**What it is**
A folding industrial quadcopter with a gimballed methane scanner, for gas utilities and plant operators. Our inspection-equipment brand will sell it and have it made under contract.

**Why**
Crews survey pipelines, tanks and flare stacks on foot or from lifts. They need one aircraft that finds leaks from a distance and carries other loads on other days.

**Use**
- One person unfolds it, changes the battery and packs it away, without tools.
- It must refuse to start if anything that folds or comes out is not locked.
- It senses obstacles all round, day and night, and keeps its heading beside steel structures.

**Targets**
- 8,000 a year
- Ready to fly with the scanner: 12 kg at most
- Hover with the scanner: 53 minutes on one charge
- Payload: 1.4 kg under the nose or 6 kg under the belly, not both together
- Landing: 3 g at full load
- Scanner view: level to straight down, 20° above the horizon, and 120° to either side, with a steady picture
- Folded, legs on, scanner off, propeller blades not counted: 620 × 550 × 520 mm
- Rain and dust: IP55

**Must fit our existing payloads**
- Nose: 44 mm bayonet coupling, 17 V, 4 A; its socket takes four M3 screws on a 30 mm circle
- Belly: four M4 threads on 60 × 38 mm, and four USB-C ports

**Cost**
A premium product. Reliability and flight time come before price, but nothing should need hand-fitting at this volume.

**Maker**
A contract manufacturer of electromechanical equipment, with sheet-metal, machining, moulding, printing, finishing and electronics departments. Subcontractors cast, forge, extrude, weld and make composites, and the usual catalogue suppliers are available.

## Design

**Fifty-three minutes in the air**

Hover time fixes the rotors and the battery, so I start there. My mass budget is 9.74 kg for aircraft and battery and 1.1 kg for gimbal and scanner, 10.84 kg in all. Each rotor then lifts 10.84 × 9.81 / 4 = 26.6 N. With 6 kg under the belly it lifts 38.6 N.

A 635 mm propeller sweeps 0.317 m². Ideal hover power is 26.6^1.5 / √(2 × 1.225 × 0.317) = 156 W a rotor. With a figure of merit of 0.7 and 85 % for motor and drive, four take 1,050 W, and the electronics bring that to 1,100 W. A 533 mm propeller would need about 1,300 W and end the flight at 45 minutes. A 700 mm one would all but touch its neighbour, since the rotors on one side stand about 700 mm apart. At 635 mm the tips pass with about 65 mm between them.

Thirteen pouch cells of 3.71 V and 20.25 Ah hold 977 Wh, and 977 / 1,100 is just over 0.88 h. Twelve would save 0.32 kg but give only 51 minutes. Fourteen would charge to 58.8 V, and I want to stay with drives for 55 V.

The motors are direct-drive outrunners wound for 95 rpm/V, which is 0.1 N m an ampere. A loaded hover needs about 1.3 N m against 1.5 rated. The drive's 26 A give 2.6 N m at the peak. I expect 70 N a rotor at 48 V, 1.8 times the loaded hover, and 77 N on a full pack. Each drive board lies in its motor pod, and a pad leads its heat to the motor's base.

The motors hang under the arms, so the pods stay out of the wake and the antennas stand clear above. The price is ground clearance: the front blades sweep about 160 mm over the ground at their lowest. The blades are moulded in glass-filled nylon and hinged 26 mm from the shaft.

**Arms that fold, then don't move**

At 77 N the front hinge sees 77 × 0.407 = 31 N m. The arm is a bought carbon tube, 25 × 1.2 mm. Where it leaves the knuckle it carries 77 × 0.345 = 26.6 N m on 510 mm³, or 52 MPa. The 3 mm drain hole further out is worse: 35 MPa nominal, about three times that at its edge. With a quasi-isotropic layup, which the tubes' order must name, carbon breaks at about 400 MPa, so both have room.

A hinge pin alone could carry the load, but it would wear. The lugs are about 22 mm apart, so 0.05 mm of play there is nearly 1 mm at the motor. Instead a threaded collar on the knuckle draws over a 7° cone on the fixed stub and takes up play and wear. It costs six and a half turns an arm, more than a latch would. A ring magnet on each collar faces a Hall sensor in the stub, and the rotors start only when all four read locked. The arms cross when folded, so the rear pair folds first.

At the body, the stub's screws stand 21 mm apart in height, so 33 N m pulls the lower pair with about 1.6 kN. In a moulded wall alone that would creep. I run the screws through metal sleeves in the wall into two die-cast cross beams, a channel behind the chin and an arch over the battery. The rotors' lift then bends metal. I estimate 70 MPa in the arch and 116 MPa at one notch, against a yield near 160. That notch is the beams' weak spot and needs a load test.

So the body can be two moulded nylon halves with 2.2 mm walls, split down the middle. Floor, bulkhead and battery rails come with the moulding, and a jig drills the holes that lie across the pull.

**Standing and landing**

A 3 g landing at 15.8 kg puts 230 N on each leg. The worst case is a landing on a skid's heel, 160 mm from the strut. The 18 × 1 mm skid then carries 230 × 0.137 = 31.5 N m at its tee, 146 MPa. The 20 × 1.2 mm strut sees about 41 N m at its socket, 132 MPa.

Retracting legs would clear the view but add two drives and their locks. I keep them fixed, leaning 32° outward; a hand nut releases each. From about 95° round, the skids enter the picture some 15° below level.

**A scanner that hangs still**

Three direct-drive motors turn pan, roll and tilt, with 0.06 N m rated and 0.11 peak. I take the scanner as 0.65 kg and its tilt inertia as 0.001 kg m². Reaching 90°/s in 0.1 s needs 0.016 N m, and 1 mm of imbalance adds 0.006. Pan moves about 0.002 kg m² and needs 0.031 N m; roll moves less than pan. A steel weight balances the scanner. Steel lugs and pins stop each axis 3° past its range, so the leads in the hollow shafts can't wind up.

The gimbal hangs on four silicone dampers of about 3 N/mm each. With plate and coupling some 1.2 kg hangs there, so it swings at √(12,000 / 1.2) / 2π = 16 Hz. The rotors hover at about 43 Hz. Nylon pins catch the gimbal if a damper tears.

**Rain outside, heat out**

The computer, radio and satellite receiver give off 21 W. A fan in a sealed box would only stir the heat, so I let wet air in and keep it apart. It enters at the nose corners, crosses a finned heat sink in a closed duct and leaves behind the lidar. Foam, grommets, membranes and silicone beads close the dry room round the duct. The battery bay slopes 13° down to the tail, so its rain runs aft to two drain slots.

A lidar, seven cameras and six radars watch for obstacles. The satellite antennas stand on the two rear pods and give the heading where a compass errs.

**Making and building it**

At 8,000 a year, moulds and dies pay. Frames, pods, collars and blades are moulded nylon; covers, ducts and battery case are PC-ABS. Stubs, knuckles, the rotor motors' bases and bells, and the gimbal links are die-cast aluminium, machined where they must fit or run true. Brackets are stamped, gimbal hubs turned, and foam seals die-cut. Tubes, bearings, windings, magnets, optics and sensor modules are bought.

Each arm's leads run inside its tube, with 15 mm of slack in a loose coil that the fold draws on. Arms, battery and gimbal are built as units. The left stubs go on the beams, the frame closes, and the right stubs follow. Then come power board, avionics, arms, belly, nose and top covers, gimbal, legs, blades and battery. The camera leads plug into couplers within reach once the top cover is off.

**Check against the brief**

- Mass: met as drawn, 10.84 kg. The larger pack below makes it 11.94 kg before its bigger case, too near 12 kg to call met; to be weighed.
- Hover: not shown yet. The sum gives 53 minutes, but on assumed rotor and drive efficiencies and only with the pack run flat; any landing reserve comes out of it. The pack must grow to cover that. With 1.1 kg more cells it holds 1,235 Wh, and at 11.94 kg the aircraft draws about 1,260 W: 58 minutes, five of them in reserve. A longer reserve breaks 12 kg, and the buyer must then choose between mass and hover time. To be tested. With 6 kg aboard I expect about half an hour.
- Payload: thrust and motor torque are met on paper for both loads as drawn. With the larger pack and 6 kg the aircraft weighs 16.84 kg and its hover needs 1.4 N m against 1.5 rated, so the motors' heat is to be tested; the blades' necks, which the lift bends, still need a spin test. The belly plate hangs on four 2.9 mm screws in nylon; at 3 g the rear pair takes about 67 N each. Pull-out to be tested.
- Landing: the larger pack raises the load to 248 N a leg and the skid's stress to about 157 MPa, which the tubes' 400 covers; tees, bonds and the nylon pads that carry the legs, which no metal beam backs, to be tested.
- View: partly missed. The axes reach 30° up to 90° down and 135° each way, but from about 30° round the front blades cross the picture once it looks more than some 8° up, and from 95° round the skids cover part of it below. There is nothing beyond straight down for when the aircraft brakes nose-up. On the ground a tilting scanner clears by little more than 10 mm. The tilt's lower stop must move on by the braking angle, to be worked out. A question for the buyer: may the aircraft turn to clear the rest of the view? If not, the legs must retract and the gimbal or the front rotors move.
- Steady picture and methane range: to be tested.
- Folded size: met on paper, about 556 × 471 × 468 mm against 620 × 550 × 520 with the nose bracket on, an estimate to confirm on the first aircraft. The stowed blades point outward, past that outline.
- No tools: met. Collars, battery lever, leg nuts and coupling ring all turn by hand.
- No start unless locked: met for the arms and for the battery, whose lever has its own switch. Missed for the legs, the gimbal's coupling and the folding blades, which have no sensor. Each leg nut and the coupling's ring need one like the collars'. The drives must swing the blades out slowly first and stop if one stays folded; to be tested.
- Obstacle sensing and heading: to be tested.
- IP55: to be tested. I expect the scanner, with its turning axes, to fall short first. These axes need rubbing seals, whose drag has to be tested.
- Payload interfaces: met, with a 44 mm coupling for 17 V and 4 A on four M3 screws at 30 mm, and four M4 threads on 60 × 38 mm beside four USB-C ports.
- Volume: the processes suit 8,000 a year, but assembly has still to be timed. No piece is filed or shimmed to fit; bells are balanced and blades paired by weight. Cost: not costed.

One pack and four rotors leave no spare: losing either brings the aircraft down. Its manual must forbid flight over people unless it carries a parachute with its own battery and trigger that also stops the rotors. The parachute would take it past 12 kg, and the height it needs to open has to be tested.

None of these changes is in the model that follows. The larger pack, the missing start checks, the tilt's stop, the scanner's seals, the buyer's answer on the view and the open tests hold up its release.

design.py (build123d, millimetres) builds the pieces and their assembly, and ends with product, the parts list, where each made piece names the folder of its shop programs. Its other words: bodies: what moves as one, the first standing still; joins: how the copies of a body hold; joints: a tree, each at 0 in the pose drawn; stops: copies that meet at the end of a range; followers: pushed along until they touch; cables: drawn only; order: each copy with the way it comes from, and how far; show: about six seconds of the product at work; yearly: how many are made in a year; spec: the ratings, loads, sizes and flows of such a product; drives: what moves each axis; tools: tool points with their payload; balances: it walks, flies, swims or balances. Part 1 of 6:

FILE: design.py
"""Folding industrial quadcopter with a methane scanner on a three-axis gimbal. The nose points to -y."""

import math
from functools import cache

from build123d import *


DRAFT, CAST_DRAFT, SHUT_OFF = 0.7, 2, 3  # degrees: on mouldings, on die castings, and on edges at which a mould's halves close on each other
SEAM, GLUE, GRIP = 0.6, 0.15, 0.01  # gap between covers, which their seals fill; play of a bonded seat; interference of a bearing's seat, M7
PILOT, CLEAR, HEAD_ROOM = 2.4, 3.2, 6.4  # holes for 2.9 mm thread-forming screws
PIN_GRIP = 0.03  # a dowel's hole is reamed so much under size
M2_CLEAR, M3_CLEAR, TAP_DRILL = 2.4, 3.4, {2: 1.6, 3: 2.5, 4: 3.3}
LIMITERS = {3: (5, 3.2), 4: (6, 4.3)}  # metal sleeves that take a screw's clamping force past the nylon

# Hull. Belly, back and battery slope together; in the bay's frame s runs aft and w up from the belly.
TILT, BELLY_Z = 13, 222
BAY = Location((0, 0, BELLY_Z), (-TILT, 0, 0))
HALF_WIDTH, TOP_Z, TAIL_S, SEAM_W = 66, 444, 148, 161
WALL, COVER_WALL, EDGE_R = 2.2, 1.8, 7
ROOT_R = 1  # fillets where the walls of a moulding meet
NOSE_Y, NOSE_Z, NOSE_LEAN, NOSE_CROWN = -196, 334, 3.5, 140
CORNER, CORNER_ANGLE = (47, -175), 35  # facet between nose and flank
TOWER_Y, TOWER_ANGLE, TOWER_EAVE = -95, 7.5, 429
CHIN, CHIN_ANGLE = (-199, 282), 52
BACK_Y, BACK_ANGLE, EAVE_ANGLE = -105, 17, 40
BILGE_W, TAIL_CHAMFER = 13, (127, 35)
TAIL_SEAM = (138, 50)  # s and half width of the top seam's steeper part
NOSE_SEAM_Y, NOSE_SEAM_Z, NOSE_SEAM_R, SHIELD_X, SHIELD_Z = -163, 322, 5, 30, 290
SIDE_WINDOWS = ([(10, 42), (99, 41), (93, 87)], [(14, 25), (100, 25), (100, 32), (14, 32)])
LEDGE = [(-10, 349), (72, 357), (66, 362), (-6, 357)]
SIDE_STUDS = ((45, 294), (92, 300))
TIES = ((-127, 43), (30, 12), (122, 12), (104, 154), (-54, 154))  # screws across the frame halves
TIE_SPIGOT, SPIGOT_TIES, SPIGOT_FLOAT, TIE_CLEAR = (6.6, 2), (TIES[1], TIES[3]), 0.4, 3.6  # two spigots set the halves: one in a round socket, one in a slot that points at it
FLOOR_TONGUE, TONGUE_DEEP, FLOOR_GATE = (-50, 11), 3, (-20, 11)  # s and length: the right half is gated on a tongue of its floor, the left on its floor's edge
GATE_ROOM = 0.8  # for what is left of a gate
BULKHEAD_S, RAIL_WS, RAIL_X, GUIDE_WS = -66, (20.85, 145.3), 40, (37, 93)
HARNESS_HOLE, HARNESS_SLANT = (55, 123), 14  # x and w in the bulkhead
TOP_SCREWS = ((44, -135), (48, -5), (48, 118))

# Cross beams. Each joins two arms' stubs in metal, so that the rotors' lift bends it and not the frames' flanks
BEAM_WALL, BEAM_PAD, BEAM_REACH, BEAM_CORNER = 2.4, 6, 17, 30  # its ends reach so far across a seat, and so far toward its corner
FRONT_BEAM_YS, FRONT_BEAM_ZS, FRONT_BEAM_WAIST = (-185, -152), (275.5, 309), (22, -168)  # the waist's half length and rear edge
REAR_BEAM_SS, REAR_BEAM_WS, REAR_BEAM_XS = (117, 121, 143), (113, 146, 161.2), (50.3, 63, 69.5)  # an arch over the battery: front, parting and back; foot, soffit and crown; inside, outside and seat
REAR_BEAM_WAY, REAR_BEAM_WALLS = (54.5, 61, 125.5, 137), (3, 4.2)  # x and w of the harness' window; the walls of its legs and of its corners

# Nose cover
VENT_XS, VENT_ZS, FILTER = (42, 50), ((325, 367), (371, 412)), (18, 88, 3)
INLET_RIM = (0.5, 1)  # height and width
EYE, EYE_R, EYE_FLAT = (42, -171.5, 428), 14.5, 12.5
PILOT_CAMERA_Z, CAMERA_D = 427, 12
CHIN_SCREW, CHIN_PAD_Y, CHIN_LUG_Y = (24, 296), -199.5, -192
NOSE_RADAR, TAB_XS = (-184, 396), (47.8, 52.2)
SHELF_ZS, BAFFLE_Y, BAFFLE_T, BAFFLE_WAY = (322.2, 324.4), -164.5, 3, (42, 416, 3)  # floor and rear wall of the intake chamber
BAFFLE_HALF, BAFFLE_HEAD = 51.3, [(51.3, 418.6), (55.2, 423, 8), (55.2, 441.6, 13), (30, 441.9)]

# Top cover
LIDAR_Y, LIDAR_Z, DOME_D, LIDAR_RING_D, LIDAR_BODY_D, LIDAR_PCD = -137, 445, 40, 49, 36, 43
TOP_GATE, TOP_GATE_D = (0, LIDAR_Y - 21, LIDAR_Z - GATE_ROOM), 4  # on the floor of a pocket under the lidar's rim
EAR, EAR_TURN, EAR_RISE, EAR_D = (50, -66, 433), 50, 14, 23
OUTLET_YS, OUTLET_ZS, OUTLET_HALF, OUTLET_RIBS = (-106, -62), (441, 418), 29, 9
RAIN_FILTER = (58, 46, 3)
RANGER_UP_Y, BUTTON_Y, RANGER_D = 10, 125, 14

# Side covers, on the flanks of the nose
PANEL = [(-159, 325), (-99, 325), (-99, 348), (-120, 412), (-159, 418)]
PANEL_SCREWS = ((-154, 332), (-154, 406), (-106, 332))
PANEL_GATE = (-138, 362)  # on the cover's back; a dimple in the frame takes what is left of it
GRILLE, GRILLE_SLOTS, BEACON = ((-110, 356), (-126, 406)), 8, (-141, 399)
GRILLE_MEMBRANE = (66, 13, 0.3)  # lets the electronics' room breathe and keeps water out

# Belly
PLATE_SS, PLATE_HALF, PLATE_SCREW_X, PLATE_SCREW_SS, PLATE_RIBS, HOOD_SS = (-88, 8), 46, 40, (-80, 0), 7, (-84, -50)
USB_C, USB_SHELL = (8.34, 2.56, 6.2), (9, 3.4)  # USB Type-C receptacle: mouth and depth; its outside
CAP_TAB, CAP_EYE = 42, 37
PORT_XS, LOAD_BOSSES = (-21, -7, 7, 21), [(x, s) for x in (30, -30) for s in (-38, 0)]  # sockets and M4 holes for payloads
TRAY_SS, TRAY_HALF, TRAY_DEEP, TRAY_SCREW_X, TRAY_SCREW_SS = (12, 144), 51, 6, 40, (44, 104)
TRAY_DRAIN, TRAY_DRAIN_AT = (14, 5, 2), (20, 137)  # rain from the battery's bay leaves by two slots at the tray's low edge, under the cameras' leads
HATCH = (50, 114, 30)  # opening in the floor: s from, s to, half width
DOWN_CAMERA, DOWN_LAMP_S, DOWN_RANGER_S, RADAR_PANEL = (44, 135), 124, 58, (92, 50, 34)
TURRET_DEEP, STRAP_SCREW = 11, (20, -132)
BULKHEAD_WAY, HUB_WAY, PAYLOAD_WAY, WAY_D = 11, (8, -76), (8, -162), 11  # ways for cables, wide enough for their plugs; split grommets close them

# Avionics
SINK_Y, SINK_Z, SINK_HIGH, SINK_HALF, SINK_FIN = -132, 360, 68, 50, 16
FIN_XS, FIN_T, PLENUM = (0, 3.5, 7, 10.5, 21.4, 24.8, 28.2, 31.6, 35), 1, 6  # the gap behind the fan spreads its air over all 18 channels: 0.8 W/K, 26 K for 21 W
SINK_SCREWS = ((-141, 342), (-141, 378))
FAN_S, FAN_T, FAN_P, FAN_BORE, FAN_HUB = 40, 10, 32, 37.4, 21
COMPUTER, COMPUTER_Z, MODULE, MODULE_AT = (60, 44, 8), 371, (38, 18, 5), (20, 336)
BOARD_T, FLIGHT_BOARD, FLIGHT_HOLES, STANDOFF = 1.6, (98, 66), (45, 28), 15
POWER_BOARD, POWER_S, POWER_W, POWER_HOLES = (96, 76), -74, 83, (20, 28)
PLUG_GASKET, PLUG_FLANGE = (56, 26, 3), 5  # the gasket lies on the plug's flange, and the bulkhead squeezes it to 2.1
PLUG, PLUG_KEY, RADAR, FLANK_RADAR = (44, 14), (19.4, 3.5), (44, 22, 7), (-102, 138)
DUCT = [(-158.8, 324.2), (-133.4, 324.2), (-133.4, 404), (-58, 406.5), (-58, 412.6), (-107, 434.4), (-112, 423.5), (-152.7, 423.5), (-152.7, 384), (-158.8, 384)]  # y, z; over the fan it closes on the fins' tips
DUCT_RADII = (2.5, 0, 0.6, 2.5, 2.5, 2.5, 0.6, 2.5, 0.6, 2.5)  # of each corner, outside
DUCT_HALF, DUCT_WALL, DUCT_MOUTH, SPOUT = 37.2, 1.2, (52, 39), (4, 5, -168.5)  # the spout's half width, height and end
# The gel posts stand round the module, their middles level with its centre of mass: 35 g bounce at 22 Hz and rock at 33, and no push tips them.
INERTIAL, INERTIAL_AT, INERTIAL_EAR, GEL_MOUNT, GEL_PCD, CRADLE = (26, 26, 11), (28, -106), 2, (5, 6, 9), 42, (1.2, 6.7)  # the cradle's wall and height
COMPASS, COMPASS_Y = (20, 14, 4), 95
COUPLER, COUPLER_AT, COUPLER_YS = (34, 9, 7), (-109, 411), (-13, -6.5, 0, 6.5, 13)  # on each flank of the duct, its sockets upward

# Grommets. Each has a bore (x, y, diameter) for every lead that passes it.
HARNESS = {"plus": (-1.3, 2.1, 3.4), "minus": (-1.3, -2.1, 3.4), "bus": (2.6, 2.6, 1.6), "coax": (2.5, -2.7, 1.2), "sensor": (3.3, 0, 1.2)}
ARM_BORES = {"front": list(HARNESS.values()), "rear": list(HARNESS.values())[:-1]}  # only the front arms have a radar
FLOOR_BORES = [(x, y, 1.2) for x in (-2.6, 0, 2.6) for y in (-1.4, 1.4)]
BACK_BORES, BACK_WAY_RISE = [(x, 0, 1.2) for x in (-2.6, 0, 2.6)], 5  # over the top cover's seam
TWIN_BORES, PHASE_BORES, AXIS_BORES = [(0, y, 2) for y in (-1.6, 1.6)], [(1.3, 2, 1.6), (2.2, 0, 1.6), (1.3, -2, 1.6)], [(0, 0, 1.5), (1.9, 0, 0.8)]
STUB_GRIP, BULKHEAD_GRIP, KNUCKLE_PLUG, KNUCKLE_PLUG_X = 3, 6, (24.4, 6, -10), 180  # diameter, length and taper; it sits in the tube, so far from the hinge
SLACK_D, SLACK_TURNS, TUBE_DRAIN = 13, 2.5, 3  # between knuckle and grommet the harness lies in a loose coil with 15 mm of slack, and a hole underneath lets rain out
GROMMET_SQUEEZE, BEAD_SQUEEZE = 0.5, 0.3  # 12 to 15% of the rubber between lead and hole; a third of a foamed bead

# Battery
PACK_SS, PACK_HALF, PACK_HIGH, PACK_WALL = (-64.4, TAIL_S), 49.5, 123, 2
CELLS, CELL, CELL_PITCH, CELL_S = 13, (92, 190, 7.7), 9, 48  # each cell has 1.3 of room, and swells by a tenth without leaving its place
TAB_X, TAB, TAB_FOLD, TAB_SLOT, BUSBAR, END_BAR = 33, (16, 0.3), (3.8, 2.5), (17, 1.2), (16, 8.7, 2), (50, 6.5)  # the fold gives each tab 2.5 of slack
PACK_BOARD, PACK_BOARD_S, CELL_PAD = (92, 114), -52, (88, 184, 1.6)
CELL_BED, CELL_BED_SS = (20, 115, 1.5), (-18, 114)  # adhesive that ties the edges of every cell to the case
PACK_LEAD, PACK_LAP, PACK_VENT, VENT_PATCH = (8, 3.5), 3, (-44, 28, 5), (12, 0.3)  # lead-in at the nose, lap of the halves, gas vent and its membrane
BAY_PAD, BAY_PAD_AT, BAY_PAD_X = (18, 30, 8), (114, 65), 55
LEVER_AT, LEVER_SHOULDER, LOCK_RIB, HANDLE = (22, 12.5), 10, 53, (24, 84, 10)
LEVER_R, LEVER_HUB, LEVER_T, LEVER_TURN = 24, 7, 4, 90
DETENT_R, DETENT_D, DETENT_BALL, DETENT_STROKE = 11.5, 6, 5, (-0.2, 1.5)  # 12 N in a 90 degree dimple holds 0.23 N m, 12 N at the grip
LEVER_MAGNET, LEVER_MAGNET_R = (3, 2), 18.5  # faces its switch only within 6 degrees of locked

# Arms. While the aircraft stands on its skids, the rotors' axes and the gimbal lean forward together.
LEAN = 4.5
ARMS = {"front": ((441, -352, 241), -25.5, 5, 407, 0, 113),  # motor, heading, droop, hinge to motor, side of the fold, fold
        "rear": ((371, 344, 287), 30, 7.4, 337, 180, 113)}
HINGE_ROLL = -14
TUBE_D, TUBE_WALL, TUBE_START, TUBE_END = 25, 1.2, 34, 17
STUB = ((15, 37, 37, 11), (-4, 39, 40, 12), (-20, 44, 46, 15))  # x, width, height, corner radius
STUB_SCREWS, STUB_SPIGOT, SEAT_WALL = ((-6, 10.5), (-6, -10.5), (11, 10.5), (11, -10.5)), (2, 16), 4
PIN_Y, PIN_D, PIN_LENGTH, FORK_HALF, FORK_BACK, FORK_DRAFT = 8, 5, 40, 14.8, -14, 1.5
CHEEK_Z, LUG_Z, FACED_X, FORK_REACH, FORK_CUTTER = 15.3, 13.2, 8, 13, 12  # cheeks and lugs are milled flat, so far past the pin
HINGE_BUSH, FOLD_SPRING = (7, 13, 1.2), (14, 7.2, 0.8, 0.9)  # body, flange and its thickness; a disc spring, 1.1 high when free
HALL_Y, HALL_D, HALL_XS, HALL_GROOVE = -14.5, 3, (15, 23), 2.5  # the sensor lies in the lip, under the collar's magnet; its lead joins the harness by a groove
LIP_Y, LIP_END, LIP_D, LIP_TAPER, BARREL_D, THREAD_PITCH = -11, 31, 34.8, 7, 32, 2
COLLAR_XS, COLLAR_AF, COLLAR_FACETS, COLLAR_TRAVEL, THREAD_X = (23, 62), 38.5, 8, 13, 38
TAKE_UP, LOCK_MAGNET = 2.5, (39, 36, 1.5)  # the collar's spare travel; the ring magnet on its mouth
COLLAR_NOTCH = (6, 19.6)  # on one corner, at the mouth: its length and the radius of its floor
STUB_DIMPLE, KNUCKLE_WEB = (-17, 3, 1.2), (-2, 12, 14.6)  # on the side of the fold: x, diameter and depth; the web that closes that side, its edge and faces
RADOME_X, RADOME, RADOME_WALL, RADOME_SLOTS = 322, (76, 32, 21.5), 1.5, 8

# Motor pods; heights from the tube's axis. Rows: z, then centre and diameter of the inner and of the outer end.
POD_FOOT, POD_WALL, NECK_X, NECK_D, POD_BOLT_X, POD_BOLT_HALF = -17, 2, -46, 31, -40, 15.7
POD = ((-17, 0, 63, 26, 29), (-4, 0, 60, 26, 28.7), (7, -1, 53.5, 26, 28.4), (13, -1, 42, 26, 25), (16, 0, 26, 25, 18))
POST = ((8, 6, 26, 26, 23), (16, 12, 23, 26, 22.4), (21, 21, 21.8, 26, 21.8), (30, 25, 21.2, 26, 21.4), (66, 25.6, 19.8, 26, 20))
POST_X, POST_TOP, TURRET_X, TURRET_D, TURRET_TOP, CAP_TOP = 26, 70, 18, 39, 28, 66
TURRET_BLEND = 0.7  # where the turret leaves the pod's dome
POD_SCREWS = ((-10, 22), (-10, -22), (10, 22), (10, -22))
LAMP_X, LAMP_Z, LAMP = 41, -2.5, (13, 26)
DRIVE_BOARD = [(-15, -15.5), (25, -15.5), (35, -7), (35, 7), (25, 15.5), (-15, 15.5)]
DRIVE_Z, DRIVE_HOLES, LIMITER_PILOT = -13, ((0, 12.3), (0, -12.3)), 1  # the screws' sleeves reach so far into the motor's base and locate it
HEAT_PAD = [(x, y, 1.5) for x, y in ((12, -14), (24.5, -14), (24.5, 14), (12, 14))]
HEAT_PAD_T, HEAT_PAD_GAP = 1, 0.8  # 350 mm2 at 3 W/mK: 0.8 K/W from the board to a plinth on the motor's base
PHASE_HOLE, PHASE_D, BOLT_SLEEVE = (-20, 0), 8, (5, 24)
POD_SEAL, BASE_LUG = ((63.6, 28.8), (60, 25.2), 0.6), (64.8, 30)  # the groove under the pod's wall, outside, inside and depth, and the lug that carries its tip
POD_GATE = (-10, 17.9)  # under a screw boss; a dimple in the motor's base takes what is left of it
POD_SOCKET_D, POD_SOCKET_END, POD_LEAD = TUBE_D + 0.25, 2.5 - TUBE_END, 0.6  # a tube within 0.1 of its size leaves a bond line of 0.075 to 0.175

# Rotor motors and propellers
MOTOR_D, BASE_RING_D, BASE_RIM, BELL_ZS, BELL_FACE = 80, 70, -26, (-26.6, -44.5), -49.5
STATOR_D, STATOR_BORE, STACK_ZS, STATOR_SLOTS, POLES, MAGNET_DS = 70, 26, (-38, -26), 24, 28, (77, 70.8)
ROTOR_BEARING, SHAFT_TOP, SHAFT_SEAT_D, BELL_VENTS = (10, 19, 5), -15.1, 9, 6
PROP_D, PROP_PITCH, BLADE_PIVOT, BLADE_EYE, BLADE_WEB, BLADE_T, BLADE_FOLD, BLADE_STOW, HUB_STACK = 635, 254, 26, 26, 4.4, 6.5, (-123, 129), 80, 12
PIVOT, PIVOT_SUNK, BLADE_BUSH, BLADE_WASHER = (8, 4.2, 14.3), 2, (11, 8.1), (16, 8.4)  # a blade's pull of 1200 N is 17 MPa under its bush
PARKED, STOW_SWING = 145, 40
BLADE = ((32, 17, 4.2, 0), (46, 19, 4.2, 0), (66, 32, 4.2, 0.45), (96, 50, 4.1, 0.95), (130, 56, 3.8, 1), (200, 47, 3, 1), (265, 33, 2.2, 1), (300, 21, 1.6, 1), (PROP_D / 2, 8, 1.2, 1))  # radius, chord, thickness, share of the pitch
BLADE_CAMBER, BLADE_EDGE, BLADE_FOIL = 0.06, 0.9, ((0, 0), (0.25, 0.5), (0.5, 0.88), (0.7, 1), (0.88, 0.78), (1, 0))  # share of the chord; thickness of the edges; from the trailing edge, shares of the chord and of camber and thickness

# Legs; heights along the strut, from the skid
SKID_AT, SKID_TOE, LEG_LEAN = (210, -24, 12.5), 4.5, 32
SKID_D, SKID_LENGTH, STRUT_D, CAP_D, TEE = 18, 321, 20, 25, (48, 38, 2.2)
SOCKET_MOUTH, SOCKET_FLOOR, SOCKET_D, LEG_THREAD, LEG_PITCH, LEG_THREAD_END, NUT_END = 234, 254, 31, 26, 1.5, 222, 206
LEG_PIN_D, LEG_PIN_Z, PLUG_HEAD, PLUG_SHANK = 4, 244, 16, 25  # the pin keys a metal plug in the strut
HIP, HIP_WALL, HIP_SCREWS = (-142.5, 213.5), 4.8, ((11.5, 16.2), (-11.5, 16.2), (0, 36))  # pad on the frame

# Gimbal mount; the origin of its frame lies on the pan axis, level with the dampers
MOUNT = Location((0, -213, 220), (LEAN, 0, 0))
DAMPER_AT, DAMPER_D, DAMPER_HALF, DAMPER_NECK, SHEET, SHEET_K = (50, 59), 15, 8, 7, 3, 0.38
DAMPER_WALL, DAMPER_BORE = 1.4, 4.4  # hollow, 60 Shore A: 3 N/mm each in tension, so the gimbal sags 1 mm (1.3 at 1.4 kg) and swings at 16 Hz
DROP_PIN_D, DROP_PIN_LONG, DROP_CAP_T, DAMPER_TIP = 2.6, 33, 1.5, 2.6  # the pins leave 4.3 of travel, over 3 g, and catch the gimbal if a damper tears
DECK_Z, DECK_HALF, COUPLING_D, COUPLING_PCD = 9, 23, 44, 30

# Gimbal
HOUSING_ZS, BARREL, BOX_YS, BOX_HALF, BOX_Z, LIP_YS, LIP_Z, CAST_WALL = (-19, -26), 39, (46, 128), 20, -35, (115, 128), -58, 1.8
BOX_BOARD, BOX_BOARD_Y, BOX_BOARD_Z, BOX_HOLES, LID_HOLES = (33, 53), 81, -30, (13, 23), ((15.5, 50.5), (15.5, 111.5))
LID_ARC, BOX_VENT_Y, BOX_VENT_DS = 29, (LIP_YS[0] + LIP_YS[1] - 1.5) / 2, (2.5, 5.5)  # half the angle over which the lid meets the plug; the vent in the box's tail, its hole and membrane
GIMBAL_D, GIMBAL_LONG, GIMBAL_PCD, GIMBAL_FLANGE = 38, 19, 26, 3
LEAD_R, LEAD_D, LEAD_SLEEVE, SLEEVE_OUT = 13, 3, (2.4, 7), 3.2  # the way for a motor's leads through its flange, and the sleeve that lines it
STOP_RING, STOP_LUG, STOP_Z = (36, 33.2, 1), (4, 15.5), -4.7  # in each bell's mouth: its lug's width and inner radius
STOP_PIN, STOP_PIN_R, STOP_ANGLES = (1.5, 4), 15.7, {135: 148, 60: 73}  # for each half range, the pins that the lug meets 3 degrees beyond it
AXIS_SLEEVE = (6.1, 5.4)  # lines the holes on the roll and tilt axes
GIMBAL_BEARING, GIMBAL_BEARING_ZS, GIMBAL_STATOR, GIMBAL_STACK_ZS, GIMBAL_MAGNETS = (6, 13, 5), (-15.3, -9.3), (30.6, 16), (-13.5, -5.5), (35, 31.2)
LINK_T, LINK_W, CENTRE_Y, CENTRE_Z, ROLL_Y, YOKE_HALF = 5, 22, -11, -135, 51, 49
PAN_KNEE, YOKE_KNEE, PAN_COVER, YOKE_COVER, LINK_COVER_WALL = 24, 41, 7, 4.5, 1.2

# Scanner; x, z on its face, from where roll and tilt cross
SCANNER = [(-30, 36, 5), (48, 36, 26), (48, -36, 10), (-30, -36, 13)]
FACE_Y, CASE_YS, CASE_CHAMFER = -62, (-52, 46), 10
LENS_AT, HOOD_D, HOOD_SEAT_D, LENS_D, LENS_Y = (22, 10), 52, 47, 44, -53
ZOOM_AT, ZOOM_D, WIDE_AT, WIDE_D, RANGE_AT, RANGE = (-14, -17), 24, (-16, 10), 14, (-15.5, 28), (21, 9)
LASER_XS, LASER_Z, LASER_D, BEZEL_SCREWS = (4, 24), -24, 7, ((-24.5, 19), (-24.5, -1), (42.5, -20))
LASER_WINDOW, LASER_WINDOW_AT = (30, 11, 0.9), (sum(LASER_XS) / 2, LASER_Z)
WINDOW_RIM = (0.6, 0.9)  # round the two cameras: height and width
BREATHER, PURGE_AT = (-27, 9.5, 3.5), (-10, -47)  # y, z and diameter of the vent in the flank; x, y of the screw underneath that shuts the purge hole
WEIGHT, WEIGHT_AT = (40, 22), (3, 2)  # brings the scanner's centre of mass onto the tilt and roll axes
BENCH_POSTS, POST_LONG, BENCH_T, BENCH_WINDOW, IDLER_D = ((0, -10), (34, -24), (-5, 17.5)), 30, 3, 25, 32

# Sockets and wire holes, on each board's own face
DRIVE_SOCKETS = {"plus": (-11, 2.9), "minus": (-11, -2.9), "bus": (-8.5, 11), "lamp": (-8.5, -11), "A": (8.6, 9.6), "B": (8.6, 0), "C": (8.6, -9.6)}
POWER_SOCKETS = {"front left": (37, -12), "front right": (-37, -12), "rear left": (37, 12), "rear right": (-37, 12), "avionics": (8, 33), "pack data": (-8, 33), "payload": (8, -33), "hub": (-8, -33)}
FLIGHT_SOCKETS = {"front left": (-40, -18), "front right": (40, -18), "rear left": (-40, -9), "rear right": (40, -9), "left radar": (-41, 9), "right radar": (41, 9), "left beacon": (-42, 18), "right beacon": (42, 18),
                  "nose radar": (-32, 28), "fan": (-20, 28), "lidar": (-8, 28), "back": (7, 28), "computer": (25, 28), "pack data": (41, 0), "payload": (-41, 0),
                  "receiver": (-32, -28), "supply": (-14, -27.5), "tray": (8, -28), "radio": (30, -28),
                  "left arm radar": (-26, -18), "right arm radar": (26, -18), "inertial": (-24, -8)}
GIMBAL_SOCKETS = {"pan": (0, -22.5), "roll": (0, -16), "coupling": (-7.5, -9.5), "scanner": (7.5, -9.5)}
SCANNER_SOCKETS = {"zoom": (11.5, -22), "tilt": (10.8, -12), "link": (10.8, -2), "wide": (12, 8), "range": (11.5, 25.5), "laser": (-4, -24), "pointer": (-22, -24)}
BLADE_XS, BLADE_PINS, WIRE_HOLE = (-16, -10, -3, 3, 10, 16), {1.8: (0, 4.5, -4.5), 1: (0,)}, 3  # a power blade has three pins, a data blade one


# ---------------------------------------------------------------- features

X, Y, Z = Vector(1, 0, 0), Vector(0, 1, 0), Vector(0, 0, 1)
FLANK = Plane.YZ  # sketches of (y, z), extruded along x
FRONT = Plane((0, 0, 0), X, -Y)  # sketches of (x, z), extruded toward the nose
BAY_FLANK = Plane(BAY.position, Plane(BAY).y_dir, X)  # sketches of (s, w)


def sin(degrees):
    return math.sin(math.radians(degrees))


def cos(degrees):
    return math.cos(math.radians(degrees))


def tan(degrees):
    return math.tan(math.radians(degrees))


def point(frame, x=0, y=0, z=0):
    return (frame * Pos(x, y, z)).position


def way(frame, x=0, y=0, z=0):
    return point(frame, x, y, z) - frame.position


def sided(v, side):
    x, y, z = v
    return Vector(side * x, y, z)


def facing(at, along):
    """A place whose z points along a direction."""
    return Plane(at, z_dir=along).location


def outline(corners, radius=0):
    """A face through corners (x, y), rounded by radius; a corner (x, y, r) has its own."""
    spots, edges, ends = [Vector(*c[:2]) for c in corners], [], []
    for k, here in enumerate(spots):
        r = corners[k][2] if len(corners[k]) > 2 else radius
        a, b = (spots[k - 1] - here).normalized(), (spots[(k + 1) % len(spots)] - here).normalized()
        half = a.get_angle(b) / 2
        ends.append((here + a * (r / tan(half)), here + b * (r / tan(half))))
        if r:
            edges.append(Edge.make_three_point_arc(ends[k][0], here + (a + b).normalized() * (r / sin(half) - r), ends[k][1]))
    edges += [Edge.make_line(ends[k - 1][1], ends[k][0]) for k in range(len(spots)) if (ends[k - 1][1] - ends[k][0]).length > 1e-6]
    return Face(Wire.combine(edges)[0])


def oblong(x0, x1, y0, y1, radius=0):
    return outline([(x0, y0), (x1, y0), (x1, y1), (x0, y1)], radius)


def centred(width, height, radius=0, at=(0, 0)):
    return oblong(at[0] - width / 2, at[0] + width / 2, at[1] - height / 2, at[1] + height / 2, radius)


def disc(d, at=(0, 0)):
    return Face(Wire.make_circle(d / 2, Plane((*at, 0))))


def teardrop(a, da, b, db):
    """The face that a belt encloses round two circles."""
    a, b = Vector(*a), Vector(*b)
    along = (b - a).normalized()
    lean = math.degrees(math.acos((da - db) / 2 / (b - a).length))
    left, right = along.rotate(Axis.Z, lean), along.rotate(Axis.Z, -lean)
    return Face(Wire([
        Edge.make_three_point_arc(a + left * (da / 2), a - along * (da / 2), a + right * (da / 2)),
        Edge.make_line(a + right * (da / 2), b + right * (db / 2)),
        Edge.make_three_point_arc(b + right * (db / 2), b + along * (db / 2), b + left * (db / 2)),
        Edge.make_line(b + left * (db / 2), a + left * (da / 2))]))


def pad(face, start, end, draft=0, on=Plane.XY):
    """A sketch extruded from one height over a plane to another, narrowing by the draft as it goes."""
    face = on.offset(start) * face
    rise = on.z_dir * (end - start)
    if not draft:
        return Solid.extrude(face, rise)
    return Solid.extrude_taper(face if face.normal_at().dot(rise) > 0 else -face, rise, draft)


def coved(solid, radius, toward):
    """Rounds the edges at one end of a solid. Cut as a hollow, it leaves a fillet between floor and walls."""
    return solid.fillet(radius, solid.faces().sort_by(Axis((0, 0, 0), toward))[-1].edges())


def block(x0, x1, y0, y1, z0, z1):
    return Solid.make_box(abs(x1 - x0), abs(y1 - y0), abs(z1 - z0), Plane((min(x0, x1), min(y0, y1), min(z0, z1))))


def peg(at, along, d, length, draft=0):
    """A round boss or pin, d across at its foot."""
    foot = Plane(at, z_dir=along)
    return Solid.make_cone(d / 2, d / 2 - length * tan(draft), length, foot) if draft else Solid.make_cylinder(d / 2, length, foot)


def turned(profile, radius=0):
    """A profile of (radius, z) revolved about z."""
    return Solid.revolve(Plane.XZ * outline(profile, radius), 360, Axis.Z)


def ring(outer, inner, z0, z1, lead=0):
    """A tube about z, its four edges chamfered by lead."""
    a, b = inner / 2, outer / 2
    if not lead:
        return turned([(a, z0), (b, z0), (b, z1), (a, z1)])
    return turned([(a + lead, z0), (b - lead, z0), (b, z0 + lead), (b, z1 - lead), (b - lead, z1), (a + lead, z1), (a, z1 - lead), (a, z0 + lead)])


def beyond(at, along, size=1200):
    """All that lies past a plane."""
    return pad(centred(size, size), 0, size, on=Plane(at, z_dir=along))


def listed(solids):
    return [s for item in solids for s in (listed(item) if isinstance(item, (list, tuple)) else item.solids())]


def join(*solids):
    add(listed(solids))


def cut(*solids):
    add(listed(solids), mode=Mode.SUBTRACT)


def within(limit, *solids):
    """The parts of features that lie inside a limit."""
    return [s for solid in listed(solids) if (common := solid & limit) for s in common.solids()]


def is_corner(solid, edge):
    """Whether two faces of a solid meet in a sharp outer corner there."""
    at = edge @ 0.5
    normals = [face.normal_at(at) for face in solid.faces() if edge in face.edges()]
    return normals[0].dot(normals[-1]) < 0.8 and not solid.is_inside(at + (normals[0] - normals[-1]) * 0.05)


def touches(edge, *solids):
    """Whether an edge lies on or in one of some solids."""
    return any(solid.is_inside(edge @ 0.5, 0.01) for solid in listed(solids))


def rooms(hollow, walls, kept):
    """What some walls leave of a hollow. Cut out, it leaves a fillet at their roots, in the part of the piece that is kept."""
    left = hollow.cut(*listed([walls])).solids()
    return [room.fillet(ROOT_R, [e for e in room.edges() if touches(e, kept) and touches(e, walls) and is_corner(room, e)]) for room in left]


def both(solid):
    return [solid, solid.mirror(Plane.YZ)]


def corners(x, y):
    return [(i * x, j * y) for i in (1, -1) for j in (1, -1)]


def circle_of(d, count, first=0):
    return [(d / 2 * cos(first + 360 * k / count), d / 2 * sin(first + 360 * k / count)) for k in range(count)]


def spread(first, last, count):
    return [first + (last - first) * k / (count - 1) for k in range(count)]


def drilled(holes):
    """Holes of (mouth, direction, diameter, depth, ...) with the point of a twist drill."""
    return [facing(at, along) * turned([(0, 0), (d / 2, 0), (d / 2, depth), (0, depth + 0.3 * d)]) for at, along, d, depth, *_ in holes]


def flowing(rows, section, count=12):
    """A smooth loft. Its sections follow curves through the rows that never overshoot them."""
    steps = [max(abs(v - u) for u, v in zip(a, b)) for a, b in zip(rows, rows[1:])]
    rates = [[(v - u) / h for u, v in zip(a, b)] for a, b, h in zip(rows, rows[1:], steps)]
    slopes = [rates[0], *([2 * p * q / (p + q) if p * q > 0 else 0 for p, q in zip(a, b)] for a, b in zip(rates, rates[1:])), rates[-1]]
    wires = []
    for s in spread(0, sum(steps), count):
        k = 0
        while k < len(steps) - 1 and s > steps[k]:
            s, k = s - steps[k], k + 1
        t, h = s / steps[k], steps[k]
        row = [(1 + 2 * t) * (1 - t) ** 2 * a + t * (1 - t) ** 2 * h * p + t * t * (3 - 2 * t) * b + t * t * (t - 1) * h * q for a, b, p, q in zip(rows[k], rows[k + 1], slopes[k], slopes[k + 1])]
        wires.append(section(*row).outer_wire())
    return Solid.make_loft(wires)


def lofted(*faces, ruled=True):
    return Solid.make_loft([f.outer_wire() for f in faces], ruled)


def level(z, face):
    return Plane.XY.offset(z) * face


def bend_width(angle):
    """The flat length of a bend whose inner radius is one sheet thickness."""
    return math.radians(abs(angle)) * SHEET * (1 + SHEET_K)


def folded(flat, holes, bends):
    """A blank with holes (x, y, d), folded along lines (y, angle) parallel to x. What lies at y = 0 stays flat; a positive angle folds up."""
    blank = pad(flat.face(), 0, SHEET).cut(*[peg((x, y, 0), Z, d, SHEET) for x, y, d in holes])
    zones = []
    for sign in (1, -1):
        place, start = Location(), 0
        for y, angle in sorted((b for b in bends if b[0] * sign > 0), key=lambda b: abs(b[0])):
            near, far = y - sign * bend_width(angle) / 2, y + sign * bend_width(angle) / 2
            zones += [place * s for s in within(block(-200, 200, start, near, -1, 9), blank)]
            axis = Vector(0, near, 2 * SHEET if angle > 0 else -SHEET)
            for box in (s.bounding_box() for s in within(block(-200, 200, near, far, -1, 9), blank)):
                zones.append(place * Solid.revolve(FRONT.offset(-near) * oblong(box.min.X, box.max.X, 0, SHEET), abs(angle), Axis(axis, X * sign * math.copysign(1, angle))))
            place, start = place * Pos(axis) * Rot(sign * angle, 0, 0) * Pos(-axis) * Pos(0, near - far, 0), far
        zones += [place * s for s in within(block(-200, 200, start, sign * 300, -1, 9), blank)]
    return zones


def symmetric(half):
    """An outline from its corners on the +x side."""
    return half + [(-x, *rest) for x, *rest in reversed(half)]


# ---------------------------------------------------------------- frames of the links


def heading(angle, side):
    return Rot(0, 0, angle if side > 0 else 180 - angle)


def motor_frame(end, side):
    """On the motor's axis at the height of the tube; x points outward and z up."""
    at, angle, *_ = ARMS[end]
    return Pos(sided(at, side)) * Rot(LEAN, 0, 0) * heading(angle, side)


def tube_frame(end, side):
    """At the hinge, x along the tube and z upward."""
    _, _, droop, length, *_ = ARMS[end]
    return motor_frame(end, side) * Rot(0, droop, 0) * Pos(-length, 0, 0)


def hinge_frame(end, side):
    """At the hinge, z along its pin; the arm folds toward y."""
    roll = ARMS[end][4] + HINGE_ROLL
    return tube_frame(end, side) * Rot(roll if side > 0 else 180 - roll, 0, 0)


def leg_frame(side):
    """In the middle of the skid, y along it and z up the strut."""
    return Pos(sided(SKID_AT, side)) * heading(SKID_TOE, side) * Rot(0, -LEG_LEAN, 0)


HIP_FRAME = Rot(0, LEG_LEAN, 0) * Pos(HIP[0], 0, HIP[1])  # upright, on the pad that carries a leg; in the leg's frame


def panel_frame(side):
    """On the flank of the nose, z outward; x counts as side times the body's y, and y as its z."""
    aft = Vector(side * sin(TOWER_ANGLE), cos(TOWER_ANGLE), 0)
    return Plane(Vector(side * HALF_WIDTH, TOWER_Y, 0) - aft * TOWER_Y, aft * side, sided(TOWER_WAY, side)).location


# ---------------------------------------------------------------- hull

CORNER_WAY = Vector(cos(CORNER_ANGLE), -sin(CORNER_ANGLE), 0)
TOWER_WAY = Vector(cos(TOWER_ANGLE), -sin(TOWER_ANGLE), 0)
AFT, UP = way(BAY, y=1), way(BAY, z=1)


@cache
def hull_facets():
    """The hull's flat faces and crowned nose, one edge radius inside the skin."""
    paired = [((HALF_WIDTH, 0, 0), X), ((HALF_WIDTH, TOWER_Y, 0), TOWER_WAY), ((*CORNER, 0), CORNER_WAY),
              ((HALF_WIDTH, TOWER_Y, TOWER_EAVE), TOWER_WAY + Z),
              (point(BAY, HALF_WIDTH, 0, SEAM_W), way(BAY, sin(EAVE_ANGLE), 0, cos(EAVE_ANGLE))),
              (point(BAY, HALF_WIDTH, 0, BILGE_W), way(BAY, 1, 0, -1)),
              (point(BAY, HALF_WIDTH, TAIL_CHAMFER[0]), way(BAY, cos(TAIL_CHAMFER[1]), sin(TAIL_CHAMFER[1])))]
    single = [((0, LIDAR_Y, TOP_Z), Vector(0, -tan(2 * DRAFT), 1)), ((0, BACK_Y, TOP_Z), Vector(0, sin(BACK_ANGLE), cos(BACK_ANGLE))),
              (point(BAY, 0, TAIL_S, SEAM_W - 2), AFT + UP),
              (point(BAY), way(BAY, tan(DRAFT), 0, -1)), (point(BAY, 0, TAIL_S), way(BAY, tan(DRAFT), 1, 0)),
              ((0, *CHIN), Vector(tan(DRAFT), -sin(CHIN_ANGLE), -cos(CHIN_ANGLE)))]
    mirrored = [(sided(at, -1), sided(n, -1)) for at, n in paired]
    nose = Location((0, NOSE_Y + EDGE_R, NOSE_Z), (-NOSE_LEAN, 0, 0))
    plan = Face(Wire([Edge.make_three_point_arc((-84, NOSE_CROWN / 5), (0, 0), (84, NOSE_CROWN / 5)), *Wire.make_polygon([(84, NOSE_CROWN / 5), (84, 450), (-84, 450), (-84, NOSE_CROWN / 5)], close=False).edges()]))
    core = nose * pad(plan, -250, 250)
    for at, n in paired + mirrored + single:
        core = core.split(Plane(Vector(at) - n.normalized() * EDGE_R, z_dir=n), Keep.BOTTOM)
    return core


@cache
def hull(inset=0):
    """The skin of the body, or a surface so far inside it."""
    return hull_facets().offset_3d(None, EDGE_R - inset, kind=Kind.ARC).solid()


def nose_zone(gap=0):
    """Where the nose cover takes the frames' place; its corners over the arms' shoulders are round."""
    x, z, foot, r = SHIELD_X + gap, NOSE_SEAM_Z - gap, SHIELD_Z - gap, NOSE_SEAM_R + gap
    half = [(x, foot), (x + 5, z), (80, z + 45 * tan(DRAFT)), (80, 480)]
    shield = outline([(0, foot - x * tan(DRAFT)), *symmetric(half)])
    corner = Solid.extrude(Pos(x + 5, 0, z) * (FLANK * outline([(1, -1), (1, r + 1), (0, r + 1), (0, 0, r), (-r - 1, 0), (-r - 1, -1)])), Vector(50, 0, 50 * tan(DRAFT)))
    return Pos(0, NOSE_SEAM_Y + gap, NOSE_Z) * Rot(DRAFT, 0, 0) * Pos(0, 0, -NOSE_Z) * pad(shield, 0, 100, on=FRONT).cut(*both(corner))


def top_zone(gap=0):
    """Where the top cover does; its seam dips toward the middle, for the frames' draft, and more across the tail, where their mould's halves close."""
    w, (s, x) = SEAM_W - gap, TAIL_SEAM
    knee = w - (HALF_WIDTH - x) * tan(DRAFT)
    tail = pad(outline([(0, knee - x * tan(SHUT_OFF)), *symmetric([(x, knee), (x, w + 10)])]), -s, -300, on=FRONT)
    return BAY * pad(outline([(0, w - HALF_WIDTH * tan(DRAFT)), *symmetric([(2 * HALF_WIDTH, w + HALF_WIDTH * tan(DRAFT)), (2 * HALF_WIDTH, 300)])]), -300, 300, on=FRONT).fuse(tail)


def mound(end, inset=0):
    """The shoulder on which an arm's stub is bolted, or its hollow."""
    x, wide, high, r = STUB[-1]
    hinge, (deep, flare, drift) = hinge_frame(end, 1), {"front": (80, 9, (0, 8, 3)), "rear": (85, 9, (0, -5.5, 0.5))}[end]
    plane, more = FLANK.offset(x - SEAT_WALL * bool(inset)), 0 if inset else 1.4  # the wall on the side of the fold meets the seat at a sharp angle
    seat = hinge * (plane * centred(wide + 1 - 2 * inset + more, high + 1 - 2 * inset, r - inset, (more / 2, 0)))
    root = hinge * (plane * centred(wide + 2 * (flare - inset) + more, high + flare - 2 * inset, r + flare / 2 - inset, (more / 2, 0)))
    return lofted(seat, Pos(Vector(drift) - X * deep) * root)


def hip_pad(inset=0):
    """The pad under a leg's socket, or its hollow."""
    hip = leg_frame(1) * HIP_FRAME
    face = outline([(-62 + inset, 1.5 + inset, 5 - inset), (-17 - inset, 1.5 + inset, 5 - inset), (-27 - inset, 52 - inset, 16 - inset), (-66 + inset, 46 - inset, 16 - inset)])
    prism = pad(face, PACK_HALF + 1 - inset, HALF_WIDTH + 6, DRAFT, BAY_FLANK)
    return prism.cut(hip * beyond((-HIP_WALL * bool(inset), 0, 0), X))


def lug_z(y):
    """Height of the lug under a screw of the top cover."""
    return round(min(BELLY_Z + (SEAM_W - 2) / cos(TILT) - y * tan(TILT), TOWER_EAVE - 9))


def floor_screws():
    return [(PLATE_SCREW_X, s) for s in PLATE_SCREW_SS] + [(TRAY_SCREW_X, s) for s in TRAY_SCREW_SS] + [STRAP_SCREW]


def harness_frame(side):
    """In the bulkhead, where a rear arm's harness passes; z points aft and x outward."""
    along = way(BAY, side * sin(HARNESS_SLANT), cos(HARNESS_SLANT))
    return Plane(point(BAY, side * HARNESS_HOLE[0], BULKHEAD_S, HARNESS_HOLE[1]), along.cross(UP) * side, along).location

def frame_holes(side):
    """Holes across the mould's pull, which a jig drills: (mouth, direction, diameter, depth)."""
    hip, panel, holes = leg_frame(1) * HIP_FRAME, panel_frame(1), []
    for hinge in (hinge_frame(end, 1) for end in ARMS):
        holes += [(point(hinge, STUB[-1][0] + 1, y, z), way(hinge, -1), d, SEAT_WALL + 1.5) for y, z, d in [(STUB_SPIGOT[0], 0, STUB_SPIGOT[1]), *((*at, LIMITERS[4][0]) for at in STUB_SCREWS)]]
    holes += [(point(hip, 1, y, z), way(hip, -1), LIMITERS[4][0], HIP_WALL + 1.5) for y, z in HIP_SCREWS]
    holes += [(point(panel, y, z, 1), -TOWER_WAY, d, {PILOT: 12, CLEAR: 8}.get(d, 5)) for (y, z), d in zip((*PANEL_SCREWS, BEACON), (CLEAR, CLEAR, PILOT, 7))]
    holes += [((x, y, lug_z(y) + 1), -Z, PILOT, 11) for x, y in TOP_SCREWS]
    holes += [(point(BAY, x, s, -1), UP, PILOT, 11) for x, s in floor_screws()]
    holes += [(point(BAY, POWER_HOLES[0], POWER_S - 1, POWER_W + w), AFT, PILOT, 12) for w in (POWER_HOLES[1], -POWER_HOLES[1])]
    holes += [((CHIN_SCREW[0], NOSE_Y, CHIN_SCREW[1]), Y, PILOT, 15)]
    holes += [(point(harness_frame(1), z=-3.5), way(harness_frame(1), z=1), WAY_D, 7)]
    holes += [(point(BAY, *at, -1), UP, WAY_D, 4) for at in (HUB_WAY, PAYLOAD_WAY)]
    holes += [(point(BAY, DOWN_CAMERA[0], DOWN_CAMERA[1], -1), UP, CAMERA_D + 1, 5)]
    holes += [(point(BAY, LEVER_AT[0] + x, TAIL_S + 1, LEVER_AT[1]), -AFT, d, 10) for x, d in ((0, 5), (DETENT_R, DETENT_D), (LEVER_MAGNET_R, HALL_D + 0.1))] * (side > 0)
    return [(sided(at, side), sided(along, side), *rest) for at, along, *rest in holes]


def rib(face, to_x, on=BAY_FLANK):
    """A rib that grows inward from the flank."""
    return pad(face, HALF_WIDTH, to_x, DRAFT, on)


def tie_bores(side, grow=0):
    """The cored hollows of the ties; the screws' heads lie in those of the right half."""
    floor = (3 if side < 0 else 11) - grow
    return [peg(point(BAY, HALF_WIDTH + 2, s, w), -X, HEAD_ROOM + 1.4 + 2 * grow, HALF_WIDTH + 2 - floor, DRAFT) for s, w in TIES]


def sink_screw_rooms(grow=0):
    return [peg((HALF_WIDTH, y, z), -X, HEAD_ROOM + 2 * grow, HALF_WIDTH - SINK_HALF - 3 + grow, DRAFT) for y, z in SINK_SCREWS]


def battery_mouth():
    """It is narrowest at the flanks, where the rails guide the battery."""
    deep = PACK_HALF + 0.8
    return pad(centred(44, PACK_HIGH + 0.8 + 2 * (deep + 1) * tan(SHUT_OFF), 4, (TAIL_S + 8, POWER_W)), -1, deep, SHUT_OFF, BAY_FLANK)


def bulkhead():
    """Shuts the electronics' room off from the battery's bay; its top lies in the top cover's seam."""
    return rib(centred(3.4, 2 * SEAM_W, at=(BULKHEAD_S, SEAM_W - 10)), -2)


def rails():
    """Two carry the battery and two guide its flank; a rib across them stiffens the tail's corner."""
    carrying = [rib(oblong(BULKHEAD_S, end, w - 1.4, w + 1.4), RAIL_X) for w, end in zip(RAIL_WS, (TAIL_S, 80))]
    guiding = [rib(oblong(BULKHEAD_S, TAIL_S, w - 0.9, w + 0.9), PACK_HALF + 0.3) for w in GUIDE_WS]
    return [*carrying, *guiding, rib(oblong(TAIL_CHAMFER[0] - 2.5, TAIL_CHAMFER[0] - 0.5, RAIL_WS[0], GUIDE_WS[1]), PACK_HALF + 1.5)]


def floor_edge(s, long):
    return centred(long, WALL - 0.1, at=(s, WALL / 2))


def floor_hatch():
    return pad(oblong(*HATCH[:2], -4, 5), -1, HATCH[2], SHUT_OFF, BAY_FLANK)


def floor_notch(side):
    """Takes the other half's gate, and in the left half its tongue too."""
    (s, long), deep = (FLOOR_TONGUE, TONGUE_DEEP + GATE_ROOM) if side > 0 else (FLOOR_GATE, GATE_ROOM)
    return pad(centred(long + 1.2, 2 * WALL, at=(s, WALL / 2)), -1, deep, SHUT_OFF, BAY_FLANK)


def spigot_sockets():
    (d, deep), (near, far) = TIE_SPIGOT, (Vector(*at) for at in SPIGOT_TIES)
    along = (far - near).normalized() * SPIGOT_FLOAT
    return [pad(face, 0, deep + 0.3, DRAFT, BAY_FLANK) for face in (disc(d + 0.1, SPIGOT_TIES[0]), teardrop(far - along, d + 0.1, far + along, d + 0.1))]


@cache
def frame_moulding(side):
    """A frame half as it leaves the mould: flank, floor, bulkhead, rails and the seats of two arms and a leg."""
    with BuildPart() as frame:
        join(hull(), [mound(end) for end in ARMS], hip_pad())
        join(pad(outline(LEDGE, 1.5), HALF_WIDTH - 1, HALF_WIDTH + 2, 15, FLANK), [peg((HALF_WIDTH - 1, y, z), X, 8, 2.6, 20) for y, z in SIDE_STUDS])
        cut(rooms(hull(WALL) & beyond(-X, X), [bulkhead(), rails()], beyond((0, 0, 0), X)))  # bulkhead and rails
        join([s for end in ARMS for s in within(hinge_frame(end, 1) * beyond((STUB[-1][0] - SEAT_WALL, 0, 0), X), mound(end))])
        join(within(leg_frame(1) * HIP_FRAME * beyond((-HIP_WALL, 0, 0), X), hip_pad()))
        cut([coved(mound(end, 3), ROOT_R, way(hinge_frame(end, 1), 1)) for end in ARMS], coved(hip_pad(2.5), ROOT_R, way(leg_frame(1) * HIP_FRAME, 1)).cut(*rails()))
        cut(beyond((0, 0, 0), -X), top_zone(SEAM), nose_zone(SEAM))
        # Ribs under the battery's pad, ties and lugs
        ribs = [rib(centred(BAY_PAD[0], 1.4, at=(BAY_PAD_AT[0], BAY_PAD_AT[1] + w)), BAY_PAD_X) for w in spread(-13, 13, 5)]
        ribs += [rib(disc(11.2, at), 0) for at in TIES]
        ribs += [rib(oblong(s - 3.2, s + 3.2, -2, 8.5, 1), x - 5) for x, s in floor_screws()]
        ribs += [rib(oblong(POWER_S - (HALF_WIDTH - POWER_HOLES[0] - 6) * tan(DRAFT), BULKHEAD_S, POWER_W + w - 3.3, POWER_W + w + 3.3, 1), POWER_HOLES[0] - 5) for w in (POWER_HOLES[1], -POWER_HOLES[1])]
        ribs += [rib(oblong(y - 3.2, y + 3.2, lug_z(y) - 9, lug_z(y) + 0.2, 1), x - 5, FLANK) for x, y in TOP_SCREWS]
        ribs += [rib(disc(9.6, at), SINK_HALF, FLANK) for at in SINK_SCREWS] + [rib(disc(7.4, at), x, FLANK) for at, x in zip(PANEL_SCREWS, (TAB_XS[1], TAB_XS[1], 56))]
        ribs += [rib(oblong(TAIL_S - 7.6, TAIL_S + 1, LEVER_AT[1] - 5.4, LEVER_AT[1] + 5.4, 1), LEVER_AT[0] - 6)] * (side > 0)
        chin_lug = rib(oblong(CHIN_LUG_Y - 0.5, CHIN_LUG_Y + 5.8, CHIN_SCREW[1] - 3.4, CHIN_SCREW[1] + 3.4, 1), CHIN_SCREW[0] - 5, FLANK)
        join(within(hull(WALL / 2), ribs, chin_lug), within(mound("front", 1.5), chin_lug))
        cut(battery_mouth(), floor_hatch(), pad(centred(10, PLUG[1] + 3, 1, (BULKHEAD_S, POWER_W)), -1, PLUG[0] / 2 + 1.5, DRAFT, BAY_FLANK))
        cut(peg(point(BAY, 0, BULKHEAD_S - 4, BULKHEAD_WAY), AFT, WAY_D, 8))
        cut([pad(outline(w, 2.5), HALF_WIDTH + 0.5, HALF_WIDTH - 4, 0, BAY_FLANK) for w in SIDE_WINDOWS], pad(teardrop(GRILLE[0], 7, GRILLE[1], 7), HALF_WIDTH, HALF_WIDTH - 9, 0, FLANK))
        cut(tie_bores(side), sink_screw_rooms(), floor_notch(side), peg(point(panel_frame(1), *PANEL_GATE, 1), -TOWER_WAY, 7, 1 + GATE_ROOM, 20))
        if side > 0:
            cut(spigot_sockets())
            # The battery's lever stops on the upper rib when locked and on the lower when open
            join([pad(oblong(TAIL_S - deep, TAIL_S + 4.5, LEVER_AT[1] + low, LEVER_AT[1] + high, 0.8), 0, LEVER_AT[0] - LEVER_HUB, DRAFT, BAY_FLANK) for low, high, deep in ((3, 5.8, 1.5), (-7.8, -4, 1.9))])
        else:
            join([peg(point(BAY, 0, s, w), -X, *TIE_SPIGOT, DRAFT) for s, w in SPIGOT_TIES], pad(floor_edge(*FLOOR_TONGUE), 0, -TONGUE_DEEP, DRAFT, BAY_FLANK))
        cut([peg((SINK_HALF - 1, y, z), X, M3_CLEAR, 6) for y, z in SINK_SCREWS], [peg(point(BAY, -3, s, w), X, TIE_CLEAR if side < 0 else PILOT, 16) for s, w in TIES])
        if side < 0:
            mirror(about=Plane.YZ, mode=Mode.REPLACE)
    return frame.part


def frame_half(side):
    with BuildPart() as frame:
        add(frame_moulding(side))
        cut(drilled(frame_holes(side)))
    return frame.part


def make_frame_left():
    return frame_half(1)


def make_frame_right():
    return frame_half(-1)


# ---------------------------------------------------------------- cross beams


def seat_frame(end, side=1):
    """On the inner face of a shoulder's seat, with the hinge's axes."""
    return hinge_frame(end, side) * Pos(STUB[-1][0] - SEAT_WALL, 0, 0)


def past_seat(end, at, along):
    """All that lies past a plane in the seat's frame, on both sides of the aircraft."""
    return both(seat_frame(end) * beyond(at, along, 400))


def beam_holes(end):
    """The stubs' screws are tapped right through, and the harness enters between them."""
    seat = seat_frame(end)
    past = {"front": 3, "rear": 5}[end]
    holes = [(point(seat, 0, *at), way(seat, -1), 4, BEAM_PAD + past + 2, BEAM_PAD + past) for at in STUB_SCREWS]
    holes += [(point(seat, 1, STUB_SPIGOT[0]), way(seat, -1), *{"front": (13, BEAM_PAD + 2), "rear": (12, BEAM_PAD - 1)}[end])]
    return [(sided(at, side), sided(along, side), *rest) for at, along, *rest in holes for side in (1, -1)]


def front_beam_back():
    """What lies behind the beam, and its hollow."""
    (front, back), (low, high), (half, waist), wall = FRONT_BEAM_YS, FRONT_BEAM_ZS, FRONT_BEAM_WAIST, BEAM_WALL
    ends = [past_seat("front", (0, BEAM_REACH, 0), Y), *(past_seat("front", (0, BEAM_CORNER, 0), (0, 1, k)) for k in (1, -1))]
    plan = outline(symmetric([(half, waist, 12), (half + 2 * (back - waist), back), (90, back), (90, back + 60)]))
    hollow = pad(oblong(-70, 70, low + wall, high - wall, 2), -back, -front - wall, CAST_DRAFT, FRONT).cut(*past_seat("front", (-BEAM_PAD, 0, 0), X))
    return listed([ends, pad(plan, low - 40, high + 40), hollow])


def front_beam_casting():
    (front, back), (low, high) = FRONT_BEAM_YS, FRONT_BEAM_ZS
    with BuildPart() as beam:
        join(pad(oblong(-80, 80, low, high), -back, -front, CAST_DRAFT, FRONT))
        chamfer([e for e in beam.edges().group_by(Axis.Y)[0] if e.length > 100], 2)
        cut(past_seat("front", (0, 0, 0), X))
        cut(front_beam_back())
    return beam.part


def make_front_beam():
    """A channel, open to the rear, between the two front seats."""
    with BuildPart() as beam:
        add(front_beam_casting())
        cut(tapped(beam_holes("front")))
    return beam.part


BAY_ACROSS = Plane(BAY.position, X, -AFT)  # sketches of (x, w), extruded toward the nose


def rear_beam_cores():
    """The hollow of the crown; in each leg a pocket in the corner, one behind each pair of screws, and the window for the harness."""
    (front, _, back), (foot, soffit, crown), (inside, outside, _), (*_, low, high), (rib, corner_wall) = REAR_BEAM_SS, REAR_BEAM_WS, REAR_BEAM_XS, REAR_BEAM_WAY, REAR_BEAM_WALLS

    def pocket(*sizes):
        return pad(oblong(*sizes, 2), 0.5 - front, BEAM_WALL - back, CAST_DRAFT, BAY_ACROSS)

    hollow = pocket(-inside, inside, soffit + BEAM_WALL, crown - BEAM_WALL)
    corner = pocket(inside + rib, outside - corner_wall, soffit + corner_wall, crown - corner_wall).cut(*tail_corners(WALL + 0.6 + corner_wall))
    legs = [pocket(inside + rib, outside - BEAM_WALL, *ws).cut(*past_seat("rear", (-BEAM_PAD, 0, 0), X)) for ws in ((foot + rib, low - rib), (high + rib, soffit))]
    return listed([hollow, [both(core) for core in (corner, *legs, pad(oblong(*REAR_BEAM_WAY, 3), 0.5 - front, -back - 3, 1, BAY_ACROSS))]])


def tail_corners(inset):
    """What lies past the tail's two chamfers, so far inside the skin."""
    s, angle = TAIL_CHAMFER
    out = way(BAY, cos(angle), sin(angle))
    return both(beyond(point(BAY, HALF_WIDTH, s) - out * inset, out))


def rear_beam_casting():
    (front, parting, back), (foot, soffit, crown), (inside, outside, seat) = REAR_BEAM_SS, REAR_BEAM_WS, REAR_BEAM_XS
    arch = outline([*symmetric([(inside, soffit, 2), (inside, foot, 2), (outside, foot, 2), (outside, crown, 4)])])
    island = outline([(inside + 3, foot + 2, 1), (seat - 4, foot + 2, 3), (seat, foot + 7, 3), (seat, soffit - 3.5, 3), (seat - 4, soffit + 1.5, 3), (inside + 3, soffit + 1.5, 1)])
    with BuildPart() as beam:
        join(pad(arch, -parting, -back, 1, BAY_ACROSS).cut(*tail_corners(WALL + 0.6)), pad(arch, -parting, -front, 3, BAY_ACROSS))
        join(both(pad(island, -parting, -back - 3, 1, BAY_ACROSS).cut(*past_seat("rear", (0, 0, 0), X))))
        cut(rear_beam_cores())
    return beam.part


def make_rear_beam():
    """An arch over the battery, between the two rear seats."""
    with BuildPart() as beam:
        add(rear_beam_casting())
        cut(tapped(beam_holes("rear")))
    return beam.part


# ---------------------------------------------------------------- covers


def eye_frame(side):
    """On the flat of a front corner camera, z outward."""
    return facing(sided(Vector(EYE) + CORNER_WAY * EYE_FLAT, side), sided(CORNER_WAY, side))


def pilot_frame():
    return facing((0, NOSE_Y + (PILOT_CAMERA_Z - NOSE_Z) * tan(NOSE_LEAN) - 2, PILOT_CAMERA_Z), -Y)


def filter_frame(side):
    """Inside the corner facet, behind the air inlets."""
    along = Vector(-sin(CORNER_ANGLE), -cos(CORNER_ANGLE), 0)
    at = Vector(*CORNER, (VENT_ZS[0][0] + VENT_ZS[1][1]) / 2) - CORNER_WAY * COVER_WALL + along * 1.5
    return Plane(sided(at, side), sided(along, side), sided(-CORNER_WAY, side)).location


def eyes(inset=0):
    """The bulges of the front corner cameras; each runs out aft."""
    r = EYE_R - inset
    bulge = facing(EYE, -Y) * turned([(0, r), (r, r, r - 0.01), (r + 0.3, -16), (0, -16)])
    return both(bulge.cut(eye_frame(1) * beyond((0, 0, -1.6 * inset), Z)))


def nose_holes():
    holes = [(point(eye_frame(side), z=1), way(eye_frame(side), z=-1), CAMERA_D + 0.1, 8) for side in (1, -1)]
    return holes + [(point(panel_frame(side), side * y, z, -4), way(panel_frame(side), z=-1), PILOT, 8) for side in (1, -1) for y, z in PANEL_SCREWS[:2]]


def air_inlets():
    return [both(pad(oblong(*VENT_XS, *zs, 2.5), -NOSE_Y, -CORNER[1] - 13, DRAFT, FRONT).cut(hull(COVER_WALL))) for zs in VENT_ZS]


def inlet_rims():
    high, wide = INLET_RIM
    return within(hull(-high), [both(pad(oblong(VENT_XS[0] - wide, VENT_XS[1] + wide, low - wide, top + wide, 2.5 + wide), -NOSE_SEAM_Y, -NOSE_Y, DRAFT, FRONT)) for low, top in VENT_ZS])


def shelf():
    """The floor of the intake chamber, which drains by the inlets."""
    return within(hull(COVER_WALL / 2), pad(oblong(-60, 60, *SHELF_ZS), -NOSE_Y, -BAFFLE_Y, DRAFT, FRONT))
